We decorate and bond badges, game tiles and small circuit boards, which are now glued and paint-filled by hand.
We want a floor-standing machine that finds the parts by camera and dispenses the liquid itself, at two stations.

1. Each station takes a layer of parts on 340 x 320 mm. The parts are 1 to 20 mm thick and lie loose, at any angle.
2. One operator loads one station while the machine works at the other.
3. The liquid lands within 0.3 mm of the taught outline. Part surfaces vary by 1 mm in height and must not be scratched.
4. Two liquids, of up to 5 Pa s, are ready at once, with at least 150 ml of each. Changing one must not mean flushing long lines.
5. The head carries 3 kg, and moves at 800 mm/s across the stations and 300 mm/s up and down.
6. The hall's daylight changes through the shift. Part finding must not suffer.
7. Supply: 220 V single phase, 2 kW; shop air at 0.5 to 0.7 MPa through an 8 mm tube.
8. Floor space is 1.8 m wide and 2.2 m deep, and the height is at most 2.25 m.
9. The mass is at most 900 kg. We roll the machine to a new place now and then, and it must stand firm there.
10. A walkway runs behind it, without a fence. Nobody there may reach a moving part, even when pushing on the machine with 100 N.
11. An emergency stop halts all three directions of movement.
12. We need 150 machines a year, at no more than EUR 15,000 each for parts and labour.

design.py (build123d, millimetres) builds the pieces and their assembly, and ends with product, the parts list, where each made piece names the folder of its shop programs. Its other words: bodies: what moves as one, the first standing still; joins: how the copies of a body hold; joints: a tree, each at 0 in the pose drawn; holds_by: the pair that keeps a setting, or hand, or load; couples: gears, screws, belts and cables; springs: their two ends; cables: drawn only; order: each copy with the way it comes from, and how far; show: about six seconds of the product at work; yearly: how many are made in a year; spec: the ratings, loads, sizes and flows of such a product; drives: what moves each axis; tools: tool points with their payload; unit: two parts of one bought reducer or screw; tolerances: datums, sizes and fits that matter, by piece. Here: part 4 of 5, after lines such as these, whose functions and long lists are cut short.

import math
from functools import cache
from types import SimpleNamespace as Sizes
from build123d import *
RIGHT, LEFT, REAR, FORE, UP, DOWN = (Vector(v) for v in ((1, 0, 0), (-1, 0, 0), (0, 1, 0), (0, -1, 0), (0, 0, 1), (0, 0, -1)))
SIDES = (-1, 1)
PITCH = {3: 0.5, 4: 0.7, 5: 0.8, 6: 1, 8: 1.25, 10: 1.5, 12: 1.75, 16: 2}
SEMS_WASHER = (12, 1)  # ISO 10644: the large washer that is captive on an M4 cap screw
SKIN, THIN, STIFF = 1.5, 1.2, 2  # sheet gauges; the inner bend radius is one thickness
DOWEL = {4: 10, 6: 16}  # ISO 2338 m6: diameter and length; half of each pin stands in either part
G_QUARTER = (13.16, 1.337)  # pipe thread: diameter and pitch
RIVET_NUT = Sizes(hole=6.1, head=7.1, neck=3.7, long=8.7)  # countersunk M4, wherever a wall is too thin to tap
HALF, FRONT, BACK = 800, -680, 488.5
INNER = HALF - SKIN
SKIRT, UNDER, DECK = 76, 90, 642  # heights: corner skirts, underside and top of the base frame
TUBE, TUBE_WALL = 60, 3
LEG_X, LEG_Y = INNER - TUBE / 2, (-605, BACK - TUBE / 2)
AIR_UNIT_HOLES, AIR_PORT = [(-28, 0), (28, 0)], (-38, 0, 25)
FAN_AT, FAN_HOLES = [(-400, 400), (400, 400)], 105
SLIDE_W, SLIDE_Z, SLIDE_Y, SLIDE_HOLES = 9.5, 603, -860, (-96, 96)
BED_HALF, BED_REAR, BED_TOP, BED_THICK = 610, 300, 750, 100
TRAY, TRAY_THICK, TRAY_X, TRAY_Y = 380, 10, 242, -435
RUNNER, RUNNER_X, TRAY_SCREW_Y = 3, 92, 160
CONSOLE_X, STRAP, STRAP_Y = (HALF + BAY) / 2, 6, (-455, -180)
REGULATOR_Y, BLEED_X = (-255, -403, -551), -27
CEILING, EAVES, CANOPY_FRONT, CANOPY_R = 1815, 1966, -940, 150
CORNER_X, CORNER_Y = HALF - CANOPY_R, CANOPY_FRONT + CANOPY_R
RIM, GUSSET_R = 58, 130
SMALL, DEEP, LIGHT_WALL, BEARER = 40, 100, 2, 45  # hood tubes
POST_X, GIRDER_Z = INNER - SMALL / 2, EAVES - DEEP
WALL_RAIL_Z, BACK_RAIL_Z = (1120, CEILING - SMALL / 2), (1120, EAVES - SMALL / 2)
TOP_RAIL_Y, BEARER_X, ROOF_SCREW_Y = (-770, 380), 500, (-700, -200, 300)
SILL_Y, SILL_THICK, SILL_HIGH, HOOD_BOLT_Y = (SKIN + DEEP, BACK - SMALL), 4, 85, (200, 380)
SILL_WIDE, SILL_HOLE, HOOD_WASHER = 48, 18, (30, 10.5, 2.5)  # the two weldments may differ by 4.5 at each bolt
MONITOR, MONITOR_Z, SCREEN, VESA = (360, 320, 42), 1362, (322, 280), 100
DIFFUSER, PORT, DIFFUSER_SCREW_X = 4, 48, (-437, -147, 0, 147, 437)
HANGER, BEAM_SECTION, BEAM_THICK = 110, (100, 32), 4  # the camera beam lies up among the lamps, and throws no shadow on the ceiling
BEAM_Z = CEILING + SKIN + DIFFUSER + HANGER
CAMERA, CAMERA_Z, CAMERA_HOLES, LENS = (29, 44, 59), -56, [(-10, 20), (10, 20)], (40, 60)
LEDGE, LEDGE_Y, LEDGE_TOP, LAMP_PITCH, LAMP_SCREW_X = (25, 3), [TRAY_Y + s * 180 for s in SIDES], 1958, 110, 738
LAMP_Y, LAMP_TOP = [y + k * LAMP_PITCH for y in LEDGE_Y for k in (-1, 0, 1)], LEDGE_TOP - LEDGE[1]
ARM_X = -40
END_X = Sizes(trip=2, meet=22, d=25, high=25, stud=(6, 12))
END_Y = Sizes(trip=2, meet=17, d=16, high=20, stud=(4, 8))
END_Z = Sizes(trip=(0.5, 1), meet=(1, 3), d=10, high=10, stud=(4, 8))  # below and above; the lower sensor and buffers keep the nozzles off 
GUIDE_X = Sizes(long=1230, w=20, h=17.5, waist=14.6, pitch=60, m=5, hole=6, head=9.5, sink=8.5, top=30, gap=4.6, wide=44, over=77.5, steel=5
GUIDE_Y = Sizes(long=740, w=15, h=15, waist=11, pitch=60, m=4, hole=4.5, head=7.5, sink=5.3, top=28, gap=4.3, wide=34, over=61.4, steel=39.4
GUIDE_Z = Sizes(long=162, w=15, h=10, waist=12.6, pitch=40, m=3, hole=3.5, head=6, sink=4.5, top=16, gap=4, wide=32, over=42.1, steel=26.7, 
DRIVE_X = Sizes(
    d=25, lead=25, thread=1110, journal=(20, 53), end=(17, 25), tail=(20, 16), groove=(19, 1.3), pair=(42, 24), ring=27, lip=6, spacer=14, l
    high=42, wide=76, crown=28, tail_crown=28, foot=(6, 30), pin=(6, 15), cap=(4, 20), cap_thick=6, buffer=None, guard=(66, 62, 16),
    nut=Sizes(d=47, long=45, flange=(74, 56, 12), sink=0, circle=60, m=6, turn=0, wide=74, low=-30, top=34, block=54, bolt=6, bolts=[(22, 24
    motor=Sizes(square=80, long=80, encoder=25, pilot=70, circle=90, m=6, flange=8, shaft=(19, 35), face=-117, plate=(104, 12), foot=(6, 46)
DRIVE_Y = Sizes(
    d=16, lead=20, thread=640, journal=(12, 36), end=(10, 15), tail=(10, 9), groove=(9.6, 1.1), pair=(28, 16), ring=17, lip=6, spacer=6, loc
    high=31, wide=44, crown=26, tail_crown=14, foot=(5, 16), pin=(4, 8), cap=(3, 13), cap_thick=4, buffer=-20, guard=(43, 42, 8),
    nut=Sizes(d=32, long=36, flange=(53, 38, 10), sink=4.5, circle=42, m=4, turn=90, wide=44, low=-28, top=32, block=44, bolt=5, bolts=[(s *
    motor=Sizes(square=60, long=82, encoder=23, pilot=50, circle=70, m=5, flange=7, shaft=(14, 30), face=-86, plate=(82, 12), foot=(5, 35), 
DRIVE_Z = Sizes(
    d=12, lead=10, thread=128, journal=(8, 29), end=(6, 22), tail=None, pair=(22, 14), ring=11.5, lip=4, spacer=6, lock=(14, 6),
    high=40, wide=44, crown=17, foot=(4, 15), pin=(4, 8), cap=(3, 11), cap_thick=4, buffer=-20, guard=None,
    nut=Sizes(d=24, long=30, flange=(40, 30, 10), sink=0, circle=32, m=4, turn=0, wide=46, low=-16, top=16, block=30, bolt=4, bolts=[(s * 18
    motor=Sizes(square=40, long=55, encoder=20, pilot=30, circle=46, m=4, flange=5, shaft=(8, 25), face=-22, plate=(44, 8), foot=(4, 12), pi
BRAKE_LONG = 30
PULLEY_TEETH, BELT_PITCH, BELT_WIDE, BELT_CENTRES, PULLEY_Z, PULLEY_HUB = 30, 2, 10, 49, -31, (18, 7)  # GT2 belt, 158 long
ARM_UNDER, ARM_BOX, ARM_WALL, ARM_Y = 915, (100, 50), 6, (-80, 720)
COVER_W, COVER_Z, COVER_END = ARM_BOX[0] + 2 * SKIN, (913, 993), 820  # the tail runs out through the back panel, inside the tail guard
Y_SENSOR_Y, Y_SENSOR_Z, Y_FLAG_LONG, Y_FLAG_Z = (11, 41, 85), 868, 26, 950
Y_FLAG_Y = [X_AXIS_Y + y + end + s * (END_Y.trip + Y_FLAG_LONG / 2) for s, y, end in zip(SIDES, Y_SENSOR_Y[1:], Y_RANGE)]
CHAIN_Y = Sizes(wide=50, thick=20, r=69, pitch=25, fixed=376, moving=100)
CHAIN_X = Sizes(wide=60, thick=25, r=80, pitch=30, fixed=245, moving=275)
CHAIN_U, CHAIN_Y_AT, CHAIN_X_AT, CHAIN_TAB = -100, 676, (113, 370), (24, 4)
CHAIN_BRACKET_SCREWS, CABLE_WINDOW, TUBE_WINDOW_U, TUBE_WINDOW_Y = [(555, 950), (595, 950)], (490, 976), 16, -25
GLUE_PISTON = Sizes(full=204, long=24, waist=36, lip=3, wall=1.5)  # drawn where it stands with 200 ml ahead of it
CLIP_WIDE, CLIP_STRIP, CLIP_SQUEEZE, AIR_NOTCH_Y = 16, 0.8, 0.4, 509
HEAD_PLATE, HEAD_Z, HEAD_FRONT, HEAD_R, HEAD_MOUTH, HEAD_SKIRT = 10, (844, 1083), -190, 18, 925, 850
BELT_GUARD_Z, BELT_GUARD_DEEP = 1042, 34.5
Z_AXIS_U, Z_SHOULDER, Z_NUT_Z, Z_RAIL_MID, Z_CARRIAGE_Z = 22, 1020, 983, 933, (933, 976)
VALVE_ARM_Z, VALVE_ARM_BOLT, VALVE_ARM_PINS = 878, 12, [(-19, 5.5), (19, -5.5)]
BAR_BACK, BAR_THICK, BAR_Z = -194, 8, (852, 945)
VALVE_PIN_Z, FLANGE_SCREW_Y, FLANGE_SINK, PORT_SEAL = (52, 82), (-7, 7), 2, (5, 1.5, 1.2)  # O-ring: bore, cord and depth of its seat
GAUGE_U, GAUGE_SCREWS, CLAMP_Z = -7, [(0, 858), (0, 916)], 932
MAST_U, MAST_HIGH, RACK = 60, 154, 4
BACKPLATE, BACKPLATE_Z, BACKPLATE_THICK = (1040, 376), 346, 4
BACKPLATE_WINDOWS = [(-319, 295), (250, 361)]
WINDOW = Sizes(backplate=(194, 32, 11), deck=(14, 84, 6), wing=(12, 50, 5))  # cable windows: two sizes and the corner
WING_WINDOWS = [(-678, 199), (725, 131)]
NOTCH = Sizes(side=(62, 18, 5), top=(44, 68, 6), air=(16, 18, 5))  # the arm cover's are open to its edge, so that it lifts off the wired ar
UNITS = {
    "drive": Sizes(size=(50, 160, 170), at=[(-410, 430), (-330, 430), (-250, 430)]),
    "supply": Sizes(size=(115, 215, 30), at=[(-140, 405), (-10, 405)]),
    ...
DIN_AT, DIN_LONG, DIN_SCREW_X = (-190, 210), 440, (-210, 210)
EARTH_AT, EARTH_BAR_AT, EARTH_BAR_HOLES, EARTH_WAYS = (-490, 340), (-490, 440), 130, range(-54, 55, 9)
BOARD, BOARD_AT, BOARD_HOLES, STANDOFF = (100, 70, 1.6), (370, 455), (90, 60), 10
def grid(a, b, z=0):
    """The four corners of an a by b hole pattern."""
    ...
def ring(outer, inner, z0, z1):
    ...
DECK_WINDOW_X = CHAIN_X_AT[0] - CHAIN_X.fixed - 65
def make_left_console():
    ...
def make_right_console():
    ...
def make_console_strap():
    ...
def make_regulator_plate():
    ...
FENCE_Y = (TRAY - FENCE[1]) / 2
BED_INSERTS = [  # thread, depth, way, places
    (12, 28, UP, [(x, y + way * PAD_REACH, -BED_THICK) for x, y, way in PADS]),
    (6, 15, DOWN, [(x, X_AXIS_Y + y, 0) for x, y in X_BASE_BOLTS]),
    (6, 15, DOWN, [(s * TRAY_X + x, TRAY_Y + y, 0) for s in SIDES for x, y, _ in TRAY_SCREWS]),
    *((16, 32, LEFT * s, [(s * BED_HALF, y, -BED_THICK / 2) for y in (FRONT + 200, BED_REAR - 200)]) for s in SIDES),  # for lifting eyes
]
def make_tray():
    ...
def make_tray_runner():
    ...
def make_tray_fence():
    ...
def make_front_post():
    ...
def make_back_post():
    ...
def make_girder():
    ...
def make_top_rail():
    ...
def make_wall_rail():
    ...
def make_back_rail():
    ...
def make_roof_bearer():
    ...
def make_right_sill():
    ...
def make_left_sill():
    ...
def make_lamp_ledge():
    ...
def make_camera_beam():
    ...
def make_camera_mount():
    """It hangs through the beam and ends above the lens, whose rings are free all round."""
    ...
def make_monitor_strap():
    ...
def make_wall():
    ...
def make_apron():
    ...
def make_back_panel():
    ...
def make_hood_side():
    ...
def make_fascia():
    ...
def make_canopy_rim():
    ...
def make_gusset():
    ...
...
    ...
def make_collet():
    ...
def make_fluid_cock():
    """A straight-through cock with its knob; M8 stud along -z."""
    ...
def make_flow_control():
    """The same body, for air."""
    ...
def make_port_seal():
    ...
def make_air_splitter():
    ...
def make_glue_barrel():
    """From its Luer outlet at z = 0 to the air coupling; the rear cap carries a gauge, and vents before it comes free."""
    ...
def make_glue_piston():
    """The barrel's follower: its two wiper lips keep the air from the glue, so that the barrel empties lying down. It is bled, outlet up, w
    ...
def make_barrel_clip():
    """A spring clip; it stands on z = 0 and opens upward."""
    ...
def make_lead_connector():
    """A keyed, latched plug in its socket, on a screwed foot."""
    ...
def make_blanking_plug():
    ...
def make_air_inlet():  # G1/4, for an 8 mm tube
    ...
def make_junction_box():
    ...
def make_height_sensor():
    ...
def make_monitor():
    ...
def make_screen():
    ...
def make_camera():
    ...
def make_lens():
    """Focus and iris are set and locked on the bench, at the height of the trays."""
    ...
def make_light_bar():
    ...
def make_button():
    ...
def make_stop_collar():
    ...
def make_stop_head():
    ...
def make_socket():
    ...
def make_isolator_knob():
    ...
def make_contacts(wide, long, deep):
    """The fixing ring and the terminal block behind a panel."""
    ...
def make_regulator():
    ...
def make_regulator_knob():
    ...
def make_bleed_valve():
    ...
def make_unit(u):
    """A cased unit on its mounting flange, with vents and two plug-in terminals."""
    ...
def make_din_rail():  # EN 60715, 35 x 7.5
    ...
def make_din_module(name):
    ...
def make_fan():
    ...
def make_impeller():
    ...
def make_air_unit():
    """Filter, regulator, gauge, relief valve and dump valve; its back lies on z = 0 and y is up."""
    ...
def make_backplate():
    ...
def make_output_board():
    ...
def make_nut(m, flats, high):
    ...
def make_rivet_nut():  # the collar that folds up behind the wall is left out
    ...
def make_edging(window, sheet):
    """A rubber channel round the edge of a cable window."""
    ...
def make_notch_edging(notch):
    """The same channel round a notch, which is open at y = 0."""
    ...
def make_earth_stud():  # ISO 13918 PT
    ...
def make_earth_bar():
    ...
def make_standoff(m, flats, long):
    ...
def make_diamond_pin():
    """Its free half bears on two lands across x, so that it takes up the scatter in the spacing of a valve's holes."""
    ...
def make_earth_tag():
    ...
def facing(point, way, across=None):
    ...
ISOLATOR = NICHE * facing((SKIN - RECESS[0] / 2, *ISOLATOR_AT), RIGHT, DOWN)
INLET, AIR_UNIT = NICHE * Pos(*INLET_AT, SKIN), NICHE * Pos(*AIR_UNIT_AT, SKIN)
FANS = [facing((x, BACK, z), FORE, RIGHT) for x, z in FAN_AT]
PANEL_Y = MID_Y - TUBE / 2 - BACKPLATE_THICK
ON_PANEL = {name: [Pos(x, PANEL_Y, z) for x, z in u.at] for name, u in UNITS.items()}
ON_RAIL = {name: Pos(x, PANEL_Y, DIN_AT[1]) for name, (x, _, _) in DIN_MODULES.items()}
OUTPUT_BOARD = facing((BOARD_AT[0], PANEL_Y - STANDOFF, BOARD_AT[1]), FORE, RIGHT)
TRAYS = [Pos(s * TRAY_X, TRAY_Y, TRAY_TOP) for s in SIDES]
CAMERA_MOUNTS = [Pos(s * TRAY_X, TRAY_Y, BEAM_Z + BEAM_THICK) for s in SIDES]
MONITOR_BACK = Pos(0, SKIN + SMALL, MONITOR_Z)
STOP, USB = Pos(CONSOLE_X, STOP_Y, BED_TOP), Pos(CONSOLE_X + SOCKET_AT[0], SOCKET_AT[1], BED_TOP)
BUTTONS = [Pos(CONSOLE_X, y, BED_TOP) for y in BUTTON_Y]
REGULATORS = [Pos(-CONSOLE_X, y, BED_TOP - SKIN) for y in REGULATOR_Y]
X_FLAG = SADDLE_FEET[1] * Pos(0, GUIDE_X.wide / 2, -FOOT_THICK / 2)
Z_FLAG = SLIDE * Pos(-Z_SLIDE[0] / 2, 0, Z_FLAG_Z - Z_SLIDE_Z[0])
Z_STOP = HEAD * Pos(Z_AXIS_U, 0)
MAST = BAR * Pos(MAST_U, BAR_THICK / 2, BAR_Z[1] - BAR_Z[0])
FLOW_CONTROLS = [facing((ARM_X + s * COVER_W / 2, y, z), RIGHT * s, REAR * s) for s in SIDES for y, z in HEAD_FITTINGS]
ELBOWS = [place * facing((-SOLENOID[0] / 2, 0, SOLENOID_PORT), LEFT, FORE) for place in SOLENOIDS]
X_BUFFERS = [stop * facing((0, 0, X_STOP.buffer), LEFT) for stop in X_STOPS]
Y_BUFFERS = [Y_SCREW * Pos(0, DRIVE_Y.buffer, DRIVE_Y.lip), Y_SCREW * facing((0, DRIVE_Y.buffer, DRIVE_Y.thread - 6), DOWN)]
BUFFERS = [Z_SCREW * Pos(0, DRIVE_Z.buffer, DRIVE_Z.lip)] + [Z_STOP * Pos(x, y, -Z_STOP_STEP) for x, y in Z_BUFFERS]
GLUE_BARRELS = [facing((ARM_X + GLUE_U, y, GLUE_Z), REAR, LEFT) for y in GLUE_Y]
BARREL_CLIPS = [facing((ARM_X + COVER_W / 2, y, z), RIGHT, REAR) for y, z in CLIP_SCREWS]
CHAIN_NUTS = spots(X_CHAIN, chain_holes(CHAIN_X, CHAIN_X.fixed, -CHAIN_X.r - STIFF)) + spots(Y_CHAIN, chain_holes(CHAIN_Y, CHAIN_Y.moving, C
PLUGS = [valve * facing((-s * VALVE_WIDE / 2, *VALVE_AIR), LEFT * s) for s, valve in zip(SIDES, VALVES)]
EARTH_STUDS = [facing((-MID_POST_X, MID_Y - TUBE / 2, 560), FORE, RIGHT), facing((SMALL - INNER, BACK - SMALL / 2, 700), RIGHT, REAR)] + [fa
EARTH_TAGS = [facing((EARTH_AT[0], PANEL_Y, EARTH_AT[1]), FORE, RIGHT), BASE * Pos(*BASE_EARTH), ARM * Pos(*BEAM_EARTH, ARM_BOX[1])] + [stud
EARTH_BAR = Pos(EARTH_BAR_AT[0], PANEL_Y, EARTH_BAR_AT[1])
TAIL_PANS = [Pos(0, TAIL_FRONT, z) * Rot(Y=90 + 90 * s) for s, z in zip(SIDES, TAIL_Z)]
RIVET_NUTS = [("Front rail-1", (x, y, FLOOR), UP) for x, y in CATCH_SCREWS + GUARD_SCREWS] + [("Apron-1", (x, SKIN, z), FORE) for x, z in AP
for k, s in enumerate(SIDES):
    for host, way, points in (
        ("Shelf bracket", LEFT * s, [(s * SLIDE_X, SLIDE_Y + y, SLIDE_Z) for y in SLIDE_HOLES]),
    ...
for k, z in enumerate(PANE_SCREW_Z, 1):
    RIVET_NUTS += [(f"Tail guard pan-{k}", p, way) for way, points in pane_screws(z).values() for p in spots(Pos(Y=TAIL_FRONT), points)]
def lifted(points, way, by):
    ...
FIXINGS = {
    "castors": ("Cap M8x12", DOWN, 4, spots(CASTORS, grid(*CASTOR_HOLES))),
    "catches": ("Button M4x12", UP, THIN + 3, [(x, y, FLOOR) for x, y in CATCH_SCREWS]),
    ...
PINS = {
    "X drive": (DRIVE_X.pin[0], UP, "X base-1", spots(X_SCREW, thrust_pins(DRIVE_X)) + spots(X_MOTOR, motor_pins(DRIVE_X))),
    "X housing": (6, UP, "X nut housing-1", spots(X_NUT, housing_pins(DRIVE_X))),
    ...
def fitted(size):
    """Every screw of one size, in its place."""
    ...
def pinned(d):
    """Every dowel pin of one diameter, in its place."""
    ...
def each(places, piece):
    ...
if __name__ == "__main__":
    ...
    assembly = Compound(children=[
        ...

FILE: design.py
        *each([tray * Pos(s * RUNNER_X, 0, -TRAY_THICK - RUNNER) for tray in TRAYS for s in SIDES], make_tray_runner()),  # Tray runner
        *each(TRAYS, make_tray()),  # Tray
        *each([tray * Pos(0, FENCE_Y) for tray in TRAYS], make_tray_fence()),  # Tray fence
        Pos(-CONSOLE_X, 0, BED_TOP) * Rot(Y=180) * make_left_console(),  # Left console-1
        Pos(CONSOLE_X, 0, BED_TOP) * Rot(Y=180) * make_right_console(),  # Right console-1
        *each([Pos(s * CONSOLE_X, y, DECK) for s in SIDES for y in STRAP_Y], make_console_strap()),  # Console strap
        Pos(-CONSOLE_X, 0, BED_TOP) * make_regulator_plate(),  # Regulator plate-1
        *each(REGULATORS, make_regulator()),  # Regulator
        *each([place * Pos(Z=2 * SKIN) for place in REGULATORS], make_nut(16, 20, 5)),  # Regulator nut
        *each(REGULATORS, make_regulator_knob()),  # Regulator knob
        *each([place * Pos(BLEED_X, 0, 2 * SKIN) for place in REGULATORS], make_bleed_valve()),  # Bleed valve
        *each([place * Pos(BLEED_X, 0, -4) for place in REGULATORS] + [place * Pos(Z=-SKIN - 4) for place in FLOW_CONTROLS], make_nut(8, 13, 4)),  # Bulkhead nut
        STOP * make_stop_collar(),  # Emergency stop collar-1
        STOP * make_stop_head(),  # Emergency stop head-1
        STOP * make_contacts(30, 38, 47),  # Emergency stop contacts-1
        *each(BUTTONS, make_button()),  # Push button
        *each(BUTTONS, make_contacts(30, 38, 47)),  # Button contacts
        USB * make_socket(),  # USB socket-1
        USB * make_contacts(24, 24, 30),  # USB socket back-1
        INLET * make_socket(),  # Mains inlet-1
        INLET * make_contacts(24, 24, 30),  # Mains inlet back-1
        ISOLATOR * make_isolator_knob(),  # Isolator knob-1
        ISOLATOR * make_contacts(40, 40, 47),  # Isolator contacts-1
        AIR_UNIT * make_air_unit(),  # Air unit-1
        AIR_UNIT * facing(AIR_PORT, LEFT) * make_air_inlet(),  # Air inlet-1
        *each(FANS, make_fan()),  # Fan
        *each(FANS, make_impeller()),  # Fan impeller
        Pos(0, PANEL_Y, BACKPLATE_Z) * make_backplate(),  # Backplate-1
        *each(ON_PANEL["drive"], make_unit(UNITS["drive"])),  # Servo drive
        *each(ON_PANEL["supply"], make_unit(UNITS["supply"])),  # Power supply
        *each(ON_PANEL["controller"], make_unit(UNITS["controller"])),  # Motion controller
        *each(ON_PANEL["computer"], make_unit(UNITS["computer"])),  # Computer
        *each(ON_PANEL["filter"], make_unit(UNITS["filter"])),  # Mains filter
        Pos(DIN_AT[0], PANEL_Y, DIN_AT[1]) * make_din_rail(),  # DIN rail-1
        ON_RAIL["breaker"] * make_din_module("breaker"),  # Breaker-1
        ON_RAIL["contactor"] * make_din_module("contactor"),  # Contactor-1
        ON_RAIL["relay"] * make_din_module("relay"),  # Safety relay-1
        ON_RAIL["terminals"] * make_din_module("terminals"),  # Terminal row-1
        EARTH_BAR * make_earth_bar(),  # Earth bar-1
        *each(EARTH_STUDS, make_earth_stud()),  # Earth stud
        *each(EARTH_TAGS, make_earth_tag()),  # Earth tag
        *each(EARTH_TAGS, ring(8, 4.3, 1, 1.5)),  # Toothed washer
        *each([stud * Pos(Z=2.5) for stud in EARTH_STUDS], make_nut(4, 7, 3.2)),  # Earth nut
        *each([facing(p, way) for _, p, way in RIVET_NUTS], make_rivet_nut()),  # Rivet nut
        *each([facing((x, PANEL_Y, z), REAR, RIGHT) for x, z in BACKPLATE_WINDOWS], make_edging(WINDOW.backplate, BACKPLATE_THICK)),  # Backplate edging
        Pos(DECK_WINDOW_X, CHAIN_X_AT[1], DECK) * make_edging(WINDOW.deck, STIFF),  # Deck edging-1
        *each([Pos(x, y, DECK) for x, y in WING_WINDOWS], make_edging(WINDOW.wing, STIFF)),  # Wing edging
        facing((ARM_X - COVER_W / 2, CABLE_WINDOW[0], NOTCH_Z), RIGHT, REAR) * make_notch_edging(NOTCH.side),  # Side edging-1
        facing((ARM_X + ARM_BOX[0] / 2, AIR_NOTCH_Y, NOTCH_Z), RIGHT, REAR) * make_notch_edging(NOTCH.air),  # Air edging-1
        Pos(ARM_X + TUBE_WINDOW_U, ARM_Y[0], COVER_Z[1] - SKIN) * make_notch_edging(NOTCH.top),  # Top edging-1
        *each([OUTPUT_BOARD * Pos(*p) for p in grid(*BOARD_HOLES, -STANDOFF)], make_standoff(3, 5.5, STANDOFF)),  # Standoff
        OUTPUT_BOARD * make_output_board(),  # Output board-1
        *each([Pos(s * POST_X, SKIN + DEEP / 2, DECK) for s in SIDES], make_front_post()),  # Front post
        *each([Pos(s * POST_X, BACK - SMALL / 2, DECK) for s in SIDES], make_back_post()),  # Back post
        Pos(-INNER, 0, DECK) * make_left_sill(),  # Left sill-1
        Pos(INNER, 0, DECK) * make_right_sill(),  # Right sill-1
        *each([Pos(s * LEG_X, y, DECK - TUBE - 8.4) for s in SIDES for y in HOOD_BOLT_Y], make_nut(10, 16, 8.4)),  # Hood nut
        *each([Pos(s * LEG_X, y, DECK + SILL_THICK) for s in SIDES for y in HOOD_BOLT_Y], ring(*HOOD_WASHER[:2], 0, HOOD_WASHER[2])),  # Hood washer
        *each([Pos(s * POST_X, 0, GIRDER_Z + DEEP / 2) for s in SIDES], make_girder()),  # Girder
        *each([Pos(0, SKIN + SMALL / 2, z) for z in WALL_RAIL_Z], make_wall_rail()),  # Wall rail
        *each([Pos(0, BACK - SMALL / 2, z) for z in BACK_RAIL_Z], make_back_rail()),  # Back rail
        *each([Pos(0, y, EAVES - SMALL / 2) for y in TOP_RAIL_Y], make_top_rail()),  # Top rail
        *each([Pos(s * BEARER_X, 0, EAVES + BEARER / 2) for s in SIDES], make_roof_bearer()),  # Roof bearer
        *each([facing((s * (INNER - SMALL), y, LEDGE_TOP), DOWN, LEFT * s) for y in LEDGE_Y for s in SIDES], make_lamp_ledge()),  # Lamp ledge
        Pos(0, TRAY_Y, BEAM_Z) * make_camera_beam(),  # Camera beam-1
        Pos(Z=DECK) * make_wall(),  # Wall-1
        Pos(0, SKIN, BED_TOP) * make_apron(),  # Apron-1
        Pos(0, BACK, DECK) * make_back_panel(),  # Back panel-1
        *each(TAIL_PANS, make_tail_guard_pan()),  # Tail guard pan
        TAIL_PANS[0] * make_tail_guard_pane(),  # Tail guard pane-1
        *each([Pos(s * (HALF - SKIN / 2), 0, DECK) for s in SIDES], make_hood_side()),  # Hood side
        Pos(0, CANOPY_FRONT, CEILING) * make_fascia(),  # Fascia-1
        Pos(Z=CEILING) * make_canopy_rim(),  # Canopy rim-1
        *each([Pos(s * (HALF - RIM / 2), 0, CEILING) for s in SIDES], make_gusset()),  # Gusset
        *each([Pos(s * (HALF - RIM + SKIN / 2), 0, CEILING) for s in SIDES], make_gusset_cheek()),  # Gusset cheek
        Pos(Z=CEILING + SKIN) * make_ceiling(),  # Ceiling-1
        *each([facing((x, TRAY_Y, BEAM_Z), DOWN) for x in DIFFUSER_SCREW_X], make_standoff(4, 7, HANGER)),  # Ceiling hanger
        Pos(0, CORNER_Y, EAVES) * make_roof(),  # Roof-1
        *each([Pos(s * CORNER_X, CORNER_Y, EAVES) * Rot(Z=225 + 45 * s) for s in SIDES], make_roof_corner()),  # Roof corner
        MONITOR_BACK * make_monitor(),  # Monitor-1
        MONITOR_BACK * make_screen(),  # Monitor screen-1
        MONITOR_BACK * make_monitor_strap(),  # Monitor strap-1
        *each(CAMERA_MOUNTS, make_camera_mount()),  # Camera mount
        *each([mount * Pos(Z=CAMERA_Z) for mount in CAMERA_MOUNTS], make_camera()),  # Camera
        *each([mount * Pos(Z=CAMERA_Z) for mount in CAMERA_MOUNTS], make_lens()),  # Lens
        *each([Pos(0, y, LAMP_TOP - 3) for y in LAMP_Y], make_light_bar()),  # Light bar
        BASE * make_x_base(),  # X base-1
        *each(X_RAILS, make_rail(GUIDE_X)),  # X rail
        *each(X_CARRIAGES, make_carriage(GUIDE_X)),  # X carriage
        *each(X_STOPS, make_x_stop()),  # X stop
        X_SCREW * make_ball_screw(DRIVE_X),  # X ball screw-1
        X_NUT * make_ball_nut(DRIVE_X),  # X ball nut-1
        X_NUT * make_x_nut_housing(),  # X nut housing-1
        X_SCREW * make_x_thrust_block(),  # X thrust block-1
        X_SCREW * make_pair_inner(DRIVE_X),  # X thrust bearing inner-1
        X_SCREW * make_pair_outer(DRIVE_X),  # X thrust bearing outer-1
        X_SCREW * Pos(Z=-DRIVE_X.pair[1]) * make_x_bearing_cap(),  # X bearing cap-1
        X_SCREW * Pos(Z=-DRIVE_X.pair[1]) * make_x_spacer(),  # X spacer-1
        X_SCREW * Pos(Z=-DRIVE_X.pair[1] - DRIVE_X.spacer) * make_lock_nut(DRIVE_X),  # X lock nut-1
        X_SCREW * Pos(Z=DRIVE_X.thread - 6) * make_x_tail_block(),  # X tail block-1
        X_SCREW * Pos(Z=DRIVE_X.thread) * make_tail_inner(DRIVE_X),  # X tail bearing inner-1
        X_SCREW * Pos(Z=DRIVE_X.thread) * make_tail_outer(DRIVE_X),  # X tail bearing outer-1
        X_SCREW * Pos(Z=DRIVE_X.thread + DRIVE_X.floating[1]) * make_circlip(DRIVE_X),  # X circlip-1
        X_SCREW * make_coupling(DRIVE_X),  # X coupling-1
        X_SCREW * make_x_coupling_guard(),  # X coupling guard-1
        BASE * make_front_screw_cover(),  # Front screw cover-1
        BASE * make_rear_screw_cover(),  # Rear screw cover-1
        X_MOTOR * make_x_motor_plate(),  # X motor plate-1
        X_MOTOR * make_stator(DRIVE_X),  # X motor stator-1
        X_MOTOR * make_rotor(DRIVE_X),  # X motor rotor-1
        X_MOTOR * Pos(Z=-DRIVE_X.motor.long) * make_encoder(DRIVE_X),  # X encoder-1
        *each(SADDLE_FEET, make_saddle_foot()),  # Saddle foot
        BRIDGE * make_saddle_bridge(),  # Saddle bridge-1
        *each(RISERS, make_riser()),  # Riser
        X_FLAG * make_x_flag(),  # X flag-1
        SADDLE_FEET[1] * make_chain_tray(),  # Chain tray-1
        X_CHAIN * chain_part(CHAIN_X, False),  # X chain run-1
        X_CHAIN * chain_part(CHAIN_X, True),  # X chain loop-1
        *each([facing(p, DOWN) for p in CHAIN_NUTS], make_nut(4, 7, 5)),  # Chain nut
        Y_CHAIN * chain_part(CHAIN_Y, False),  # Y chain run-1
        Y_CHAIN * chain_part(CHAIN_Y, True),  # Y chain loop-1
        ARM * make_beam(),  # Beam-1
        *each(Y_RAILS, make_rail(GUIDE_Y)),  # Y rail
        *each(Y_CARRIAGES, make_carriage(GUIDE_Y)),  # Y carriage
        Y_SCREW * make_ball_screw(DRIVE_Y),  # Y ball screw-1
        Y_NUT * make_ball_nut(DRIVE_Y),  # Y ball nut-1
        Y_NUT * make_y_nut_housing(),  # Y nut housing-1
        Y_SCREW * make_y_thrust_block(),  # Y thrust block-1
        Y_SCREW * make_pair_inner(DRIVE_Y),  # Y thrust bearing inner-1
        Y_SCREW * make_pair_outer(DRIVE_Y),  # Y thrust bearing outer-1
        Y_SCREW * Pos(Z=-DRIVE_Y.pair[1]) * make_y_bearing_cap(),  # Y bearing cap-1
        Y_SCREW * Pos(Z=-DRIVE_Y.pair[1]) * make_y_spacer(),  # Y spacer-1
        Y_SCREW * Pos(Z=-DRIVE_Y.pair[1] - DRIVE_Y.spacer) * make_lock_nut(DRIVE_Y),  # Y lock nut-1
        Y_SCREW * Pos(Z=DRIVE_Y.thread - 6) * make_y_tail_block(),  # Y tail block-1
        Y_SCREW * Pos(Z=DRIVE_Y.thread) * make_tail_inner(DRIVE_Y),  # Y tail bearing inner-1
        Y_SCREW * Pos(Z=DRIVE_Y.thread) * make_tail_outer(DRIVE_Y),  # Y tail bearing outer-1
        Y_SCREW * Pos(Z=DRIVE_Y.thread + DRIVE_Y.floating[1]) * make_circlip(DRIVE_Y),  # Y circlip-1
        Y_SCREW * make_coupling(DRIVE_Y),  # Y coupling-1
        Y_SCREW * make_y_coupling_guard(),  # Y coupling guard-1
        Y_MOTOR * make_y_motor_plate(),  # Y motor plate-1
        Y_STATOR * make_stator(DRIVE_Y),  # Y motor stator-1
        Y_MOTOR * make_rotor(DRIVE_Y),  # Y motor rotor-1
        Y_STATOR * Pos(Z=-DRIVE_Y.motor.long) * make_encoder(DRIVE_Y),  # Y encoder-1
        ARM * Pos(0, ARM_Y[0], ARM_WALL) * make_end_block(),  # End block-1
        Pos(ARM_X, 0, COVER_Z[1]) * Rot(Y=180) * make_arm_cover(),  # Arm cover-1
        *each([Pos(ARM_X - ARM_BOX[0] / 2, y, Y_FLAG_Z) for y in Y_FLAG_Y], make_y_flag()),  # Y flag
        JUNCTION * make_junction_box(),  # Junction box-1
        *each(CONNECTORS, make_lead_connector()),  # Lead connector
        AIR_SPLITTER * make_air_splitter(),  # Air splitter-1
        *each(BARREL_CLIPS, make_barrel_clip()),  # Barrel clip
        *each(GLUE_BARRELS, make_glue_barrel()),  # Glue barrel
        *each([barrel * Pos(Z=GLUE_PISTON.full) for barrel in GLUE_BARRELS], make_glue_piston()),  # Glue piston
        CHAIN_BRACKET * make_chain_bracket(),  # Chain bracket-1
        HEAD * make_head_plate(),  # Head plate-1
        Z_RAIL * make_rail(GUIDE_Z),  # Z rail-1
        *each(Z_CARRIAGES, make_carriage(GUIDE_Z)),  # Z carriage
        Z_SCREW * make_ball_screw(DRIVE_Z),  # Z ball screw-1
        Z_NUT * make_ball_nut(DRIVE_Z),  # Z ball nut-1
        Z_NUT * make_z_nut_housing(),  # Z nut housing-1
        Z_SCREW * make_z_thrust_block(),  # Z thrust block-1
        Z_SCREW * make_pair_inner(DRIVE_Z),  # Z thrust bearing inner-1
        Z_SCREW * make_pair_outer(DRIVE_Z),  # Z thrust bearing outer-1
        Z_SCREW * Pos(Z=-DRIVE_Z.pair[1]) * make_z_bearing_cap(),  # Z bearing cap-1
        Z_SCREW * Pos(Z=-DRIVE_Z.pair[1]) * make_z_spacer(),  # Z spacer-1
        Z_SCREW * Pos(Z=-DRIVE_Z.pair[1] - DRIVE_Z.spacer) * make_lock_nut(DRIVE_Z),  # Z lock nut-1
        Z_MOTOR * make_z_motor_plate(),  # Z motor plate-1
        Z_STATOR * make_stator(DRIVE_Z),  # Z motor stator-1
        Z_MOTOR * make_rotor(DRIVE_Z),  # Z motor rotor-1
        Z_STATOR * Pos(Z=-DRIVE_Z.motor.long - BRAKE_LONG) * make_encoder(DRIVE_Z),  # Z encoder-1
        Z_STATOR * Pos(Z=-DRIVE_Z.motor.long) * make_z_brake(),  # Z brake-1
        PULLEYS[0] * make_pulley(DRIVE_Z.end[0]),  # Screw pulley-1
        PULLEYS[1] * make_pulley(DRIVE_Z.motor.shaft[0]),  # Motor pulley-1
        PULLEYS[0] * Pos(BELT_CENTRES / 2, 0, PULLEY_HUB[1] + 1.5) * make_belt(),  # Z belt-1
        Z_STOP * make_z_stop(),  # Z stop-1
        *each(X_BUFFERS, make_buffer(END_X)),  # X buffer
        *each(Y_BUFFERS, make_buffer(END_Y)),  # Y buffer
        *each(BUFFERS, make_buffer(END_Z)),  # Buffer

        *each(X_SENSORS + Y_SENSORS + Z_SENSORS, make_slot_sensor()),  # Limit sensor
        HEAD * make_head_cover(),  # Head cover-1
        Pos(ARM_X, HEAD_FRONT, HEAD_MOUTH) * make_head_front(),  # Head front-1
        Pos(ARM_X, HEAD_FRONT + SKIN, BELT_GUARD_Z) * make_belt_guard(),  # Belt guard-1
        *each(FLOW_CONTROLS[::2], make_fluid_cock()),  # Fluid cock
        *each(FLOW_CONTROLS[1::2], make_flow_control()),  # Flow control
        *each(PLUGS, make_blanking_plug()),  # Blanking plug
        SLIDE * make_z_slide(),  # Z slide-1
        Z_FLAG * make_z_flag(),  # Z flag-1
        Pos(ARM_X + Z_AXIS_U, BAR_BACK, VALVE_ARM_Z) * make_valve_arm(),  # Valve arm-1
        BAR * make_valve_bar(),  # Valve bar-1
        *each(VALVES, make_valve_cylinder()),  # Valve cylinder
        *each(VALVES, make_valve_chamber()),  # Valve chamber
        *each(VALVES, make_valve_nozzle()),  # Valve nozzle
        *each(VALVES, make_valve_needle()),  # Valve needle
        *each(VALVES, ring(10, 7, *VALVE_SPRING_Z)),  # Valve spring
        *each(VALVES, ring(12.6, 2.4, 49.2, 51.8)),  # Valve seal
        *each(VALVES, make_valve_adjuster()),  # Valve adjuster
        *each(SOLENOIDS, make_solenoid_valve()),  # Solenoid valve
        *each([place * Pos(Z=SOLENOID[2]) for place in SOLENOIDS], make_solenoid_coil()),  # Solenoid coil
        *each([place * facing((SOLENOID[0] / 2 - PORT_SEAL[2] / 2, 0, SOLENOID_OUTLET), RIGHT) for place in SOLENOIDS], make_port_seal()),  # Port seal
        *each(ELBOWS, make_air_elbow()),  # Air elbow
        *each([place * facing((0, 37, 12), REAR) for place in ELBOWS], make_collet()),  # Elbow collet
        BAR * Pos(GAUGE_U, 0) * make_height_sensor(),  # Height sensor-1
        BAR * Pos(GAUGE_U, 0, CLAMP_Z - BAR_Z[0]) * make_lead_clamp(),  # Lead clamp-1
        MAST * make_mast(),  # Mast-1
        MAST * Pos(Z=MAST_HIGH) * make_tube_rack(),  # Tube rack-1
        *pinned(4),  # Dowel pin 4x10
        *pinned(6),  # Dowel pin 6x16
        *each([facing(p, FORE, RIGHT) for p in lifted(spots(VALVES, VALVE_PINS[1:]), REAR, DOWEL[4] / 2)], make_diamond_pin()),  # Diamond pin
        *fitted("Button M3x6"),  # Button screw M3x6
        *fitted("Button M3x8"),  # Button screw M3x8
        *fitted("Button M4x6"),  # Button screw M4x6
        *fitted("Button M4x8"),  # Button screw M4x8
        *fitted("Button M4x10"),  # Button screw M4x10
        *fitted("Button M4x12"),  # Button screw M4x12
        *fitted("Cap M3x8"),  # Cap screw M3x8
        *fitted("Cap M3x10"),  # Cap screw M3x10
        *fitted("Cap M3x12"),  # Cap screw M3x12
        *fitted("Cap M3x20"),  # Cap screw M3x20
        *fitted("Cap M3x25"),  # Cap screw M3x25
        *fitted("Cap M3x30"),  # Cap screw M3x30
        *fitted("Cap M3x40"),  # Cap screw M3x40
        *fitted("Cap M4x6"),  # Cap screw M4x6
        *fitted("Cap M4x8"),  # Cap screw M4x8
        *fitted("Cap M4x12"),  # Cap screw M4x12
        *fitted("Cap M4x16"),  # Cap screw M4x16
        *fitted("Cap M4x20"),  # Cap screw M4x20
        *fitted("Cap M4x25"),  # Cap screw M4x25
        *fitted("Cap M4x40"),  # Cap screw M4x40
        *fitted("Cap M5x12"),  # Cap screw M5x12
        *fitted("Cap M5x16"),  # Cap screw M5x16
        *fitted("Cap M5x20"),  # Cap screw M5x20
        *fitted("Cap M6x16"),  # Cap screw M6x16
        *fitted("Cap M6x20"),  # Cap screw M6x20
        *fitted("Cap M6x30"),  # Cap screw M6x30
        *fitted("Cap M6x35"),  # Cap screw M6x35
        *fitted("Cap M6x40"),  # Cap screw M6x40
        *fitted("Cap M6x70"),  # Cap screw M6x70
        *fitted("Cap M8x12"),  # Cap screw M8x12
        *fitted("Cap M8x60"),  # Cap screw M8x60
        *fitted("Cap M10x80"),  # Cap screw M10x80
        *fitted("Cap M12x100"),  # Cap screw M12x100
        *fitted("Sems M4x16"),  # Sems screw M4x16
        *fitted("Set M3x6"),  # Set screw M3x6
        *fitted("Set M4x16"),  # Set screw M4x16
    ])


# ================================================================ product
LIGHT, DARK, BLACK, ROOF_GREY = "#c9ccd1 paint", "#454c55 paint", "#3b3b45 paint", "#6a6a6c paint"
ANODISED, SHEET_STEEL, FRAME_STEEL, ALLOY = "black anodised", "steel DC01", "mild steel S235", "aluminium 6061-T6"
AXES = {"X": DRIVE_X, "Y": DRIVE_Y, "Z": DRIVE_Z}


def made(material, finish, names):
    return {name: {"folder": name.lower().replace(" ", "_"), "material": material, "finish": finish} for name in names.split(", ")}


def bought(sold_as, *parts):
    """The pieces of one unit, each as (name, material, finish, grams, threads...)."""
    return {name: {"bought": sold_as, "material": material, "finish": finish, "grams": grams, **({"threads": sum(cut, [])} if cut else {})} for name, material, finish, grams, *cut in parts}


def threads(points, way, d, long, pitch=None, male=False):
    return [{"male": male, "d": d, "pitch": pitch or PITCH[d], "from": list(Vector(p)), "to": list(Vector(p) + way * long)} for p in points]


def axial(d, z0, z1, pitch=None, male=False):
    return threads([(0, 0, z0)], UP, d, z1 - z0, pitch, male)


def ring_grams(outer, inner, long):
    return round(0.006 * (outer**2 - inner**2) * long, 1)


def guide_pieces(axis, g, sold_as, grams):
    return bought(sold_as, (f"{axis} rail", "bearing steel", "ground steel", grams[0]), (f"{axis} carriage", "bearing steel", "ground steel", grams[1], threads(grid(*g.holes, g.top), DOWN, g.m, g.deep)))


def drive_pieces(axis, motor, pair, tail, kilograms):
    a, steel = AXES[axis], "bearing steel"
    j, j_long = a.journal
    pieces = {
        **bought(f"ball screw and nut {a.d} x {a.lead}, thread {a.thread} long, ends machined",
                 (f"{axis} ball screw", steel, "bright steel", round(0.0056 * a.d**2 * (a.thread + j_long)), axial(a.d, 0, a.thread, a.lead, True), axial(j, -j_long, 2 - a.pair[1] - a.spacer, 1, True)),
                 (f"{axis} ball nut", steel, "grey steel", a.d**2, axial(a.d, -a.nut.flange[2], a.nut.long, a.lead))),
        **bought(motor, (f"{axis} motor stator", "aluminium", "black paint", round(700 * kilograms)), (f"{axis} motor rotor", "steel", "bright steel", round(240 * kilograms)),
                 (f"{axis} encoder", "PBT", "black plastic", round(60 * kilograms)), *([] if a.tail else [("Z brake", "steel", "grey steel", 200)])),
        **bought(f"angular contact ball bearing pair {pair} DF, sealed", (f"{axis} thrust bearing inner", steel, "bright steel", ring_grams(a.ring, j, a.pair[1])),
                 (f"{axis} thrust bearing outer", steel, "bright steel", ring_grams(a.pair[0], a.ring + 3, a.pair[1]))),
        **bought(f"bearing lock nut M{j}x1", (f"{axis} lock nut", "steel", "blackened steel", ring_grams(a.lock[0] - 1, j, a.lock[1]), axial(j, -a.lock[1], 0, 1))),
    }
    if a.tail:
        pieces |= {f"{axis} tail bearing {ring}": {"bought": f"BEARING {tail}"} for ring in ("inner", "outer")}
        pieces |= bought(f"shaft circlip DIN 471 {a.tail[0]}", (f"{axis} circlip", "spring steel", "blackened steel", ring_grams(a.groove[0] + 4, *a.groove)))
        pieces[f"{axis} circlip"]["flexible"] = True
        pieces |= bought(f"double-disc coupling with half-shell clamp hubs, {a.motor.shaft[0]} to {a.end[0]}", (f"{axis} coupling", "aluminium", "aluminium", 3 * a.coupling[0]))
    return pieces


def buffer_pieces(name, end, grams):
    m, long = end.stud
    return bought(f"polyurethane buffer {end.d} x {end.high}, 90 Shore A, M{m} stud", (name, "rubber", "black rubber", grams, axial(m, -long, 0, male=True)))


def screw_name(size):
    return size.replace(" ", " screw ")


def pin_name(d):
    return f"Dowel pin {d}x{DOWEL[d]}"


def copies(name, *numbers):
    """One number: that many copies; several: those copies."""
    return [f"{name}-{k}" for k in (range(1, numbers[0] + 1) if len(numbers) == 1 else numbers)]


def named(text):
    return [name if name[-1].isdigit() else f"{name}-1" for name in text.split(", ")]


def members(table, name, text):
    """The copies in these sets of a table."""
    wanted, count, names = text.split(", "), {}, []
    for key, (size, _, _, points) in table.items():
        first = count.get(size, 0)
        count[size] = first + len(points)
        if key in wanted:
            names += [f"{name(size)}-{k + 1}" for k in range(first, count[size])]
    return names


def screws(text):
    return members(FIXINGS, screw_name, text)


def pins(text):
    return members(PINS, pin_name, text)


def put(names, way=UP, travel=100):
    return [{"put": named(names) if isinstance(names, str) else names, "from": list(way), "travel": travel}]


def carry(names, *moves):
    return [{"put": named(names) if isinstance(names, str) else names, "path": [list(move) for move in moves]}]


def fix(text, sunk_by=0):
    return [step for key in text.split(", ") for step in put(screws(key), FIXINGS[key][1], int(FIXINGS[key][0].split("x")[1]) + 2 + sunk_by)]


def fix_round(key, out, *onward):
    """Screws in fours, each brought in from its own side; a number among the moves is a step away from the middle of its four."""
    points, steps = FIXINGS[key][3], []
    for k, name in enumerate(screws(key)):
        away = points[k] - sum(points[k - k % 4 :][:4], Vector()) / 4
        steps += carry(name, out, *(move if isinstance(move, Vector) else Vector(away.X, away.Y).normalized() * move for move in onward))
    return steps


def pin(text):
    return [step for key in text.split(", ") for step in put(pins(key), PINS[key][1])]


def rivet(text):
    """Sets the rivet nuts of these pieces."""
    return [step for k, (host, _, way) in enumerate(RIVET_NUTS, 1) if host[:-2] in text.split(", ") for step in put(f"Rivet nut-{k}", way, 20)]


def earth_point(k):
    return named(f"Earth tag-{k}, Toothed washer-{k}") + (named(f"Earth nut-{k - 3}") if k > 3 else [])


def bond(k):
    return [step for name in earth_point(k) for step in put(name, EARTH_TAGS[k - 1].z_axis.direction, 20)]


def from_the_back(names, first):
    """Two fasteners at each side, brought in through the open back."""
    return carry(names[:2], first, RIGHT * 200, REAR * 1000) + carry(names[2:], first, LEFT * 200, REAR * 1000)


def group(name, steps, *moves):
    return [{"group": name, "steps": steps}] + carry([f"@{name}"], *moves)


def join(kind, first, others):
    return [[named(first)[0], other, kind] for other in named(others)]


BARREL, RING = axial(22, -13, 0, 1.5, True), axial(22, -14.5, -SKIN, 1.5)
STANDARD = {"Cap": "ISO4762", "Button": "ISO7380", "Set": "ISO4026"}
VALVE_PARTS = [f"Valve {part}" for part in ("cylinder", "chamber", "nozzle", "needle", "spring", "seal", "adjuster")]
NEEDLES = dict(zip(("left needle", "right needle"), VALVES))  # air lifts each needle, and its spring shoots the drop
FOLLOWERS = dict(zip(("left glue piston", "right glue piston"), GLUE_BARRELS))  # air pushes each piston after its valve's glue

pieces = {
    **made(FRAME_STEEL, DARK, "Leg, Lower side rail, Upper side rail, Console sleeve, Hood sleeve, Front rail, Rear rail, Cross rail, Mid post, Shelf bracket, Foot plate, Castor plate, Bed pad, Hinge lug, "
           "Front post, Back post, Left sill, Right sill, Girder, Wall rail, Back rail, Top rail, Roof bearer, Lamp ledge"),
    **made(FRAME_STEEL, LIGHT, "Console strap, Camera beam"),
    **made(FRAME_STEEL, "blackened steel", "X bearing cap, Y bearing cap, Z bearing cap"),
    **made(SHEET_STEEL, DARK, "Floor, Rear deck, Left side panel, Right side panel, Recess, Left corner post, Right corner post, Rear panel, Shelf top, Monitor strap, Switchgear guard"),
    **made(SHEET_STEEL, LIGHT, "Shelf band, Shelf bottom, Door, Door stiffener, Drawer front, Drawer tray, Left console, Right console, Wall, Apron, Hood side, Fascia, Canopy rim, Gusset, Gusset cheek"),
    **made(SHEET_STEEL, ROOF_GREY, "Roof, Roof corner, Back panel"),
    **made(SHEET_STEEL, BLACK, "Arm cover, Head cover, Head front, Belt guard, Chain bracket, Y flag, Front screw cover, Rear screw cover, X coupling guard, Y coupling guard"),
    **made(FRAME_STEEL, BLACK, "Chain tray"),
    **made("alloy steel 42CrMo4", "nickel", "Mast"),
    **made(SHEET_STEEL, "zinc steel", "X flag, Z flag"),
    **made(FRAME_STEEL, "zinc steel", "Backplate"),
    **made("stainless steel 304", "stainless steel", "Regulator plate"),
    **made("stainless steel 303", "stainless steel", "Hinge pin, X spacer, Y spacer, Z spacer"),
    **made(ALLOY, "aluminium", "Tray fence, X base, X stop, End block, Lead clamp"),
    **made(ALLOY, "grey anodised", "Tray"),
    **made(ALLOY, ANODISED, "Tray runner, Camera mount, Saddle foot, Saddle bridge, Riser, Beam, Head plate, Z slide, Z stop, Valve arm, Valve bar, Tube rack, X thrust block, Y thrust block, Z thrust block, "
           "X tail block, Y tail block, X motor plate, Y motor plate, Z motor plate, X nut housing, Y nut housing, Z nut housing"),
    **made("aluminium 5052-H32", ROOF_GREY, "Tail guard pan"),
    **made("PET", "clear", "Tail guard pane"),
    **made("acrylic", "#e4ecf7 plastic", "Ceiling"),
    **made("FR4", "green", "Output board"),
    **bought("granite surface plate 1220 x 980 x 100, grade 0, with bonded inserts", ("Granite bed", "granite", "#433f40 plastic", 352000, *(threads(p, way, m, deep) for m, deep, way, p in BED_INSERTS))),
    **guide_pieces("X", GUIDE_X, "profile rail and carriage 20, standard, 1230 long, 17.8 kN", (2590, 300)),
    **guide_pieces("Y", GUIDE_Y, "profile rail and carriage 15, standard, 740 long, 11.4 kN", (1015, 180)),
    **guide_pieces("Z", GUIDE_Z, "profile rail and carriage miniature 15, standard, 162 long, 4.61 kN", (155, 59)),
    **drive_pieces("X", "AC servo motor 220 V 750 W, 2.4 N m, 3000 rpm, 17-bit encoder", 7004, 6004, 2.3),
    **drive_pieces("Y", "AC servo motor 220 V 400 W, 1.27 N m, 3000 rpm, 17-bit encoder", 7001, 6900, 1.25),
    **drive_pieces("Z", "AC servo motor 220 V 100 W, 0.32 N m, 3000 rpm, 17-bit encoder, 24 V brake, flying leads", 708, None, 0.45),
    **bought("timing pulley GT2, 30 teeth, bore 6, for a 10 mm belt", ("Screw pulley", "aluminium", "aluminium", 14, threads([(0, 3, 3.5)], REAR, 3, 6))),
    **bought("timing pulley GT2, 30 teeth, bore 8, for a 10 mm belt", ("Motor pulley", "aluminium", "aluminium", 13, threads([(0, 4, 3.5)], REAR, 3, 5))),
    **bought("timing belt GT2, 10 wide, 158 long", ("Z belt", "rubber", "black rubber", 2)),
    **buffer_pieces("X buffer", END_X, 24),
    **buffer_pieces("Y buffer", END_Y, 8),
    **buffer_pieces("Buffer", END_Z, 3),
    **bought("slot photo sensor 24 V 25 mA, 5 mm gap", ("Limit sensor", "PBT", "black plastic", 4)),
    **bought("cable chain 25 x 60, R68, with steel end brackets and cable-tie combs", ("X chain run", "PA6", "black plastic", 190), ("X chain loop", "PA6", "black plastic", 280, threads(chain_holes(CHAIN_X, CHAIN_X.moving, CHAIN_X.r), DOWN, 4, CHAIN_TAB[1]))),
    **bought("cable chain 20 x 50, R59, with steel end brackets and cable-tie combs", ("Y chain run", "PA6", "black plastic", 190), ("Y chain loop", "PA6", "black plastic", 130)),
    **bought("pneumatic jet valve, 200 Hz, 7 bar, with stroke adjuster",
             ("Valve cylinder", "aluminium", "aluminium", 85, axial(12, 44, 49, 0.75), axial(16, 80, 88, 0.5),
              *(threads([(s * VALVE_WIDE / 2, VALVE_AIR[0] + y, VALVE_AIR[1]) for y in FLANGE_SCREW_Y], LEFT * s, 3, 7.5) for s in SIDES)),
             ("Valve chamber", "stainless steel", "stainless steel", 50, axial(12, 44, 49, 0.75, True), axial(8, 17, 22, 0.75)),
             ("Valve nozzle", "stainless steel", "stainless steel", 12, axial(8, 17, 21, 0.75, True)),
             ("Valve needle", "stainless steel", "stainless steel", 10), ("Valve spring", "stainless steel", "stainless steel", 3), ("Valve seal", "rubber FKM", "black rubber", 0.6),
             ("Valve adjuster", "stainless steel", "chrome", 55, axial(16, 80, 88, 0.5, True))),
    **bought("fast 3/2 solenoid valve 24 V 6 W, flanged outlet", ("Solenoid valve", "aluminium", "aluminium", 80, threads([(-SOLENOID[0] / 2, 0, SOLENOID_PORT)], RIGHT, 5, 6)), ("Solenoid coil", "PBT", "black plastic", 70)),
    **bought("long push-in elbow M5, 4 mm tube", ("Air elbow", "brass", "brass", 25, axial(5, -4, 0, male=True)), ("Elbow collet", "acetal", "blue plastic", 1)),
    **bought("panel-mount flow control M8, 4 mm tube", ("Flow control", "brass", "nickel", 30, axial(8, -8, 0, male=True))),
    **bought("panel-mount fluid cock M8, 4 mm tube", ("Fluid cock", "stainless steel", "stainless steel", 30, axial(8, -8, 0, male=True))),
    **bought("push-in blanking plug, 4 mm", ("Blanking plug", "brass", "nickel", 1.3)),
    **bought("sensor junction box 24 V 4 A", ("Junction box", "PBT", "black plastic", 35)),
    **bought("keyed servo lead connector pair, 250 V 5 A, on a screw foot", ("Lead connector", "PA6", "black plastic", 16)),
    **bought("push-in air splitter, 8 mm tube to two 4 mm tubes, 10 bar", ("Air splitter", "PBT", "black plastic", 24)),
    **bought("glue barrel 200 ml, 10 bar, with cartridge liner, follower piston, Luer outlet, pressure gauge and self-venting cap",
             ("Glue barrel", "aluminium", "black anodised", 211), ("Glue piston", "LDPE", "white plastic", 5)),
    **bought("spring tool clip for 40 mm", ("Barrel clip", "spring steel", "blackened steel", 12)),
    **bought("laser distance sensor 24 V 1 W, analogue output", ("Height sensor", "aluminium", "black paint", 85)),
    **bought("17-inch monitor 220 V 20 W, VESA 100", ("Monitor", "ABS", "#38393c plastic", 2400, threads([(x, 0, z) for x, z, _ in grid(VESA, VESA)], FORE, 4, 8)), ("Monitor screen", "glass", "#d6d7dc plastic", 600)),
    **bought("GigE camera, 20 megapixels, 1-inch sensor, PoE 4 W", ("Camera", "aluminium", "black paint", 110, axial(25.4, 0, 6, 0.794), threads([(CAMERA[0] / 2, y, z) for y, z in CAMERA_HOLES], LEFT, 3, 5))),
    **bought("C-mount lens 20 mm for a 1-inch sensor", ("Lens", "aluminium", "black paint", 130, axial(25.4, 0, 4, 0.794, True))),
    **bought("LED light bar 24 V 20 W, 1490 long", ("Light bar", "aluminium", "white plastic", 520)),
    **bought("emergency stop 22 mm with yellow disc, twist release, 2 NC", ("Emergency stop collar", "PA6", "yellow plastic", 16, BARREL), ("Emergency stop head", "PA6", "red plastic", 14), ("Emergency stop contacts", "PA6", "grey plastic", 32, RING)),
    **bought("push button 22 mm, momentary, 1 NO, 24 V", ("Push button", "PA6", "black plastic", 14, BARREL), ("Button contacts", "PA6", "grey plastic", 20, RING)),
    **bought("USB panel socket 22 mm", ("USB socket", "PA6", "grey plastic", 8, BARREL), ("USB socket back", "PA6", "black plastic", 12, RING)),
    **bought("mains inlet connector 22 mm, 250 V 20 A, 3 poles", ("Mains inlet", "PA6", "blue plastic", 10, BARREL), ("Mains inlet back", "PA6", "black plastic", 16, RING)),
    **bought("main isolator switch 22 mm, 250 V 20 A, 2 poles", ("Isolator knob", "PA6", "black plastic", 30, BARREL), ("Isolator contacts", "PA6", "grey plastic", 70, RING)),
    **bought("precision air regulator 0 to 7 bar, panel mount", ("Regulator", "aluminium", "aluminium", 150, axial(16, 0, 10, 1, True), axial(6, 10, 23, male=True)), ("Regulator nut", "brass", "nickel", 6, axial(16, 0, 5, 1)), ("Regulator knob", "brass", "nickel", 45, axial(6, 17, 24))),
    **bought("bulkhead bleed valve M8", ("Bleed valve", "brass", "nickel", 14, axial(8, -16, 0, male=True))),
    **bought("air filter regulator G1/4 with gauge, 7 bar relief valve, dump valve 24 V 3 W and three push-in outlets", ("Air unit", "aluminium", "aluminium", 520, threads(AIR_UNIT_HOLES, UP, 4, 10), threads([AIR_PORT], RIGHT, G_QUARTER[0], 9, G_QUARTER[1]))),
    **bought("push-in pneumatic fitting G1/4, 8 mm tube, straight, 10 bar", ("Air inlet", "brass", "nickel", 22.7, axial(G_QUARTER[0], -7, 0, G_QUARTER[1], True))),
    # The bed is levelled on three of these; the other two are then run up to touch it
    **bought("levelling element with spherical washer, for an M12 bolt, 63 to 73 high, 40 kN", ("Levelling element", "steel", "zinc steel", 600)),
    **bought("cabinet fan 120 x 25, 24 V 4 W, with M4 inserts", ("Fan", "PBT", "black plastic", 110, threads(grid(FAN_HOLES, FAN_HOLES), UP, 4, 12)), ("Fan impeller", "PBT", "black plastic", 60)),
    **bought("AC servo drive 220 V, to 750 W, 5.5 A, 17 A peak, with STO", ("Servo drive", "PC-ABS", "dark grey plastic", 1100)),
    **bought("enclosed power supply 220 V to 24 V 200 W, on a mounting flange", ("Power supply", "aluminium", "aluminium", 750)),
    **bought("motion controller 24 V 10 W, 4 pulse axes, 16 inputs, 2 analogue inputs, 16 outputs, 4 light channels", ("Motion controller", "steel", "black paint", 650)),
    **bought("industrial computer 220 V 150 W, two PoE ports", ("Computer", "aluminium", "dark grey paint", 3200)),
    **bought("mains filter 250 V 16 A", ("Mains filter", "steel", "nickel", 320)),
    **bought("top-hat rail 35 x 7.5, 440 long", ("DIN rail", "steel", "zinc steel", 150)),
    **bought("residual-current circuit breaker (RCBO) C16, 30 mA, type F, 2 poles, 250 V, rail clip", ("Breaker", "PA6", "white plastic", 220)),
    **bought("contactor 18 A with mirror contact, coil 24 V 5 W, rail clip", ("Contactor", "PA6", "grey plastic", 480)),
    **bought("safety relay 24 V 2 W, two channels, instant and delayed contacts, rail clip", ("Safety relay", "PA6", "yellow plastic", 320)),
    **bought("row of 20 terminals, 4 mm2, 32 A, with earth terminals and 3 A fuse terminals for the 24 V branches, rail clip", ("Terminal row", "PA6", "grey plastic", 200)),
    **bought("ring terminal M4 for the earth wire", ("Earth tag", "copper", "tin", 1)),
    **bought("toothed lock washer DIN 6798 A, M4", ("Toothed washer", "spring steel", "zinc steel", 0.15)),
    **bought(f"earth bar 12 x 8, {len(EARTH_WAYS)} ways", ("Earth bar", "brass", "brass", 80)),
    **bought("weld stud M4 x 8, ISO 13918 PT, steel 4.8, copper plated", ("Earth stud", FRAME_STEEL, "copper", 0.73, axial(4, 2, 8, male=True))),
    **bought("blind rivet nut M4, small countersunk head, sheet 0.5-3, steel", ("Rivet nut", "steel", "zinc steel", 1.1, axial(4, -RIVET_NUT.long, -RIVET_NUT.neck))),
    **{f"{name.title()} edging": {"bought": f"self-adhesive rubber grommet strip, {ends * a + 2 * b} long", "material": "rubber", "finish": "black rubber", "grams": round((a + b) / 40), "flexible": True}
       for ends, kind in ((2, WINDOW), (1, NOTCH)) for name, (a, b, _) in vars(kind).items()},
    **bought("male-female standoff M3 x 10", ("Standoff", "brass", "brass", 2, axial(3, -6, 0, male=True), axial(3, STANDOFF - 7, STANDOFF))),
    **bought(f"male-female standoff M4 x {HANGER}", ("Ceiling hanger", "brass", "nickel", 38, axial(4, -6, 0, male=True), axial(4, HANGER - 7, HANGER))),
    **bought("machine foot M16, base 95, 1000 kg", ("Levelling foot", "steel", "chrome", 750, axial(16, 46, 125, male=True)), ("Foot pad", "polyurethane", "orange plastic", 70)),
    **bought("heavy swivel castor 65 x 36, 250 kg", ("Castor top", "steel", "zinc steel", 260), ("Castor fork", "steel", "black paint", 220), ("Castor wheel", "PA6", "black plastic", 130)),
    **bought("snap-in flush pull 112 x 42", ("Pull", "ABS", "#d8dadd plastic", 18), ("Pull end", "ABS", "#4a5a6c plastic", 1)),
    **bought("magnetic door catch 46 wide, 40 N", ("Magnetic catch", "PA6", "white plastic", 22)),
    **bought("ball bearing slide 27 x 250, part extension, with end stops and hold-in detent", ("Drawer slide outer", "steel", "zinc steel", 100), ("Drawer slide inner", "steel", "zinc steel", 80, threads([(-4, y, 0) for y in SLIDE_HOLES], LEFT, 4, SLIDE_W - 4))),
    **bought("wireless keyboard with touch pad", ("Keyboard", "ABS", "black plastic", 500)),
    **bought("diamond locating pin 4 x 10, hardened and ground, shank p6, head f7", ("Diamond pin", "steel", "bright steel", 0.8)),
    **bought("socket cap screw with captive large washer, ISO 10644, M4 x 16, steel 8.8", ("Sems screw M4x16", "steel", "zinc steel", 3.2, axial(4, -16, -SEMS_WASHER[1], male=True))),
    "Foot nut": {"bought": "ISO4035 M16"},
    "Chain nut": {"bought": "ISO10511 M4"},
    "Earth nut": {"bought": "ISO4032 M4"},
    "Hood nut": {"bought": "ISO4032 M10"},
    "Bulkhead nut": {"bought": "ISO4035 M8"},
    "Hinge washer": {"bought": "NYLON M8"},
    "Bed washer": {"bought": "ISO7093 M12"},
    "Hood washer": {"bought": "ISO7093 M10"},
    "Port seal": {"bought": "ORING 5x1.5", "material": "rubber NBR"},
    **{pin_name(d): {"bought": f"ISO2338 {d}x{long}"} for d, long in DOWEL.items()},
    **{screw_name(size): {"bought": f"{STANDARD[size.split()[0]]} {size.split()[1]}"} for size, *_ in FIXINGS.values() if size.split()[0] in STANDARD},
}
pieces["Barrel clip"]["flexible"] = True


def of_axis(axis, text):
    return [f"{axis} {name}" for name in named(text)]


SPINDLE = "ball screw, thrust bearing inner, spacer, lock nut"
# Each cable chain rolls between its ends; here its run stays on one body and its loop goes with the next
bodies = {
    "frame": ["Granite bed-1"],
    "saddle": copies("X carriage", 4) + copies("Y carriage", 4) + copies("Saddle foot", 2) + copies("Riser", 2) + copies("Limit sensor", 4, 5, 6)
    + named("Saddle bridge, X nut housing, Y nut housing, X ball nut, Y ball nut, X flag, Chain tray, X chain loop, Y chain run")
    + screws("X nut, Y nut, saddle feet, bridge, X housing, Y housing, risers, left carriages, right carriages, X flag, Y sensors, chain tray, X chain head, Y chain foot")
    + pins("X housing, front foot, rear foot, bridge"),
    "arm": named("Beam, End block, Junction box, Air splitter, Arm cover, Chain bracket, Head plate, Head cover, Head front, Belt guard") + copies("Y rail", 2) + copies("Y flag", 2)
    + of_axis("Y", "thrust block, tail block, bearing cap, motor plate, thrust bearing outer, tail bearing outer, motor stator, encoder, coupling guard, chain loop")
    + of_axis("Z", "rail, thrust block, bearing cap, motor plate, thrust bearing outer, motor stator, brake, encoder, belt, stop")
    + copies("Lead connector", 2) + copies("Glue barrel", 2) + copies("Barrel clip", 4) + pins("Y drive, head plate, Z drive")
    + copies("Y buffer", 2) + copies("Buffer", 3) + copies("Limit sensor", 7, 8) + copies("Flow control", 2) + copies("Fluid cock", 2) + copies("Bulkhead nut", 4, 5, 6, 7)
    + named("Chain nut-3, Chain nut-4, Side edging, Top edging, Air edging") + earth_point(3)
    + screws("beam earth, Y chain head, Y rails, Y thrust, Y tail, Y guard, Y plate, Y cap, Y motor, end block, junctions, splitter, barrel clips, cover left, cover right, Y flags, chain bracket, head plate, "
             "Z rail, Z thrust, Z plate, Z sensors, Z stop, Z cap, Z motor, head cover left, head cover right"),
    "head": named("Z slide, Z nut housing, Z ball nut, Z flag, Valve arm, Valve bar, Height sensor, Lead clamp, Mast, Tube rack")
    + [c for name in ("Z carriage", *VALVE_PARTS, "Solenoid valve", "Solenoid coil", "Air elbow", "Elbow collet", "Blanking plug", "Port seal", "Diamond pin") if name != "Valve needle" for c in copies(name, 2)]
    + screws("Z nut, Z slide, Z housing, Z flag, valve arm, valve bar, valves, solenoids, flange 1, flange 2, height sensor, lead clamp, mast, rack") + pins("valve arm, valve bar, valves"),
    **{f"{axis} spindle": of_axis(axis, SPINDLE + ", tail bearing inner, circlip, coupling, motor rotor") for axis in "XY"},
    "Z spindle": of_axis("Z", SPINDLE) + ["Screw pulley-1"] + screws("screw pulley"),
    "Z rotor": named("Z motor rotor, Motor pulley") + screws("motor pulley"),
    **{needle: [f"Valve needle-{k}"] for k, needle in enumerate(NEEDLES, 1)},
    **{piston: [f"Glue piston-{k}"] for k, piston in enumerate(FOLLOWERS, 1)},
    "left door": named("Door-1, Door stiffener-1, Pull-1, Pull end-1, Pull end-2, Earth stud-3") + earth_point(6),
    "right door": named("Door-2, Door stiffener-2, Pull-2, Pull end-3, Pull end-4, Earth stud-4") + earth_point(7),
    "drawer": named("Drawer tray, Drawer front, Keyboard, Pull-3, Pull end-5, Pull end-6") + copies("Drawer slide inner", 2) + screws("inner slide left, inner slide right"),
}

# Tubes and plates are MIG welded; skins are stitched to them with TIG
joins = (
    join("weld", "Floor", "Front rail, Rear rail-1") + join("weld", "Rear deck", "Cross rail-4, Rear rail-2") + join("weld", "Castor plate", "Front rail")
    + join("weld", "Cross rail-2", "Bed pad-1, Bed pad-2") + join("weld", "Cross rail-3", "Bed pad-3") + join("weld", "Cross rail-4", "Bed pad-4, Bed pad-5")
    + [pair for bracket in copies("Shelf bracket", 4) for pair in join("weld", bracket, "Cross rail-2, Shelf top")]
    + join("weld", "Shelf band", "Shelf top, Shelf bottom") + join("weld", "Recess", "Left side panel") + join("weld", "Drawer front", "Drawer tray") + join("weld", "Head front", "Head cover, Belt guard")
    + join("weld", "Wall", "Wall rail-1, Wall rail-2") + join("weld", "Canopy rim", "Wall, Fascia") + join("weld", "Roof", "Roof corner-1, Roof corner-2")
    + join("snap", "Pull-3", "Drawer front") + join("rests", "Keyboard", "Drawer tray") + join("snap", "DIN rail", "Breaker, Contactor, Safety relay, Terminal row")
    + [[f"Hinge pin-{k}", f"Hinge lug-{k}", "press"] for k in range(1, 5)]  # knurled
    + [[f"Rivet nut-{k}", host, "crimp"] for k, (host, _, _) in enumerate(RIVET_NUTS, 1)]
    + [[f"Earth stud-{k}", host, "weld"] for k, host in enumerate(named("Mid post-1, Back post-1, Door-1, Door-2"), 1)]
    + [[f"Blanking plug-{k}", host, "press"] for k, host in enumerate(named("Valve cylinder-1, Valve cylinder-2"), 1)]  # the port's collet grips each plug
    + [[name, host, "press"] for key, (_, _, host, _) in PINS.items() for name in pins(key)] + [[name, "Valve bar-1", "press"] for name in copies("Diamond pin", 2)]
    + join("clamp", "Glue barrel-1", "Barrel clip-1, Barrel clip-2") + join("clamp", "Glue barrel-2", "Barrel clip-3, Barrel clip-4") + join("glue", "Arm cover", "Side edging, Top edging, Air edging")
)
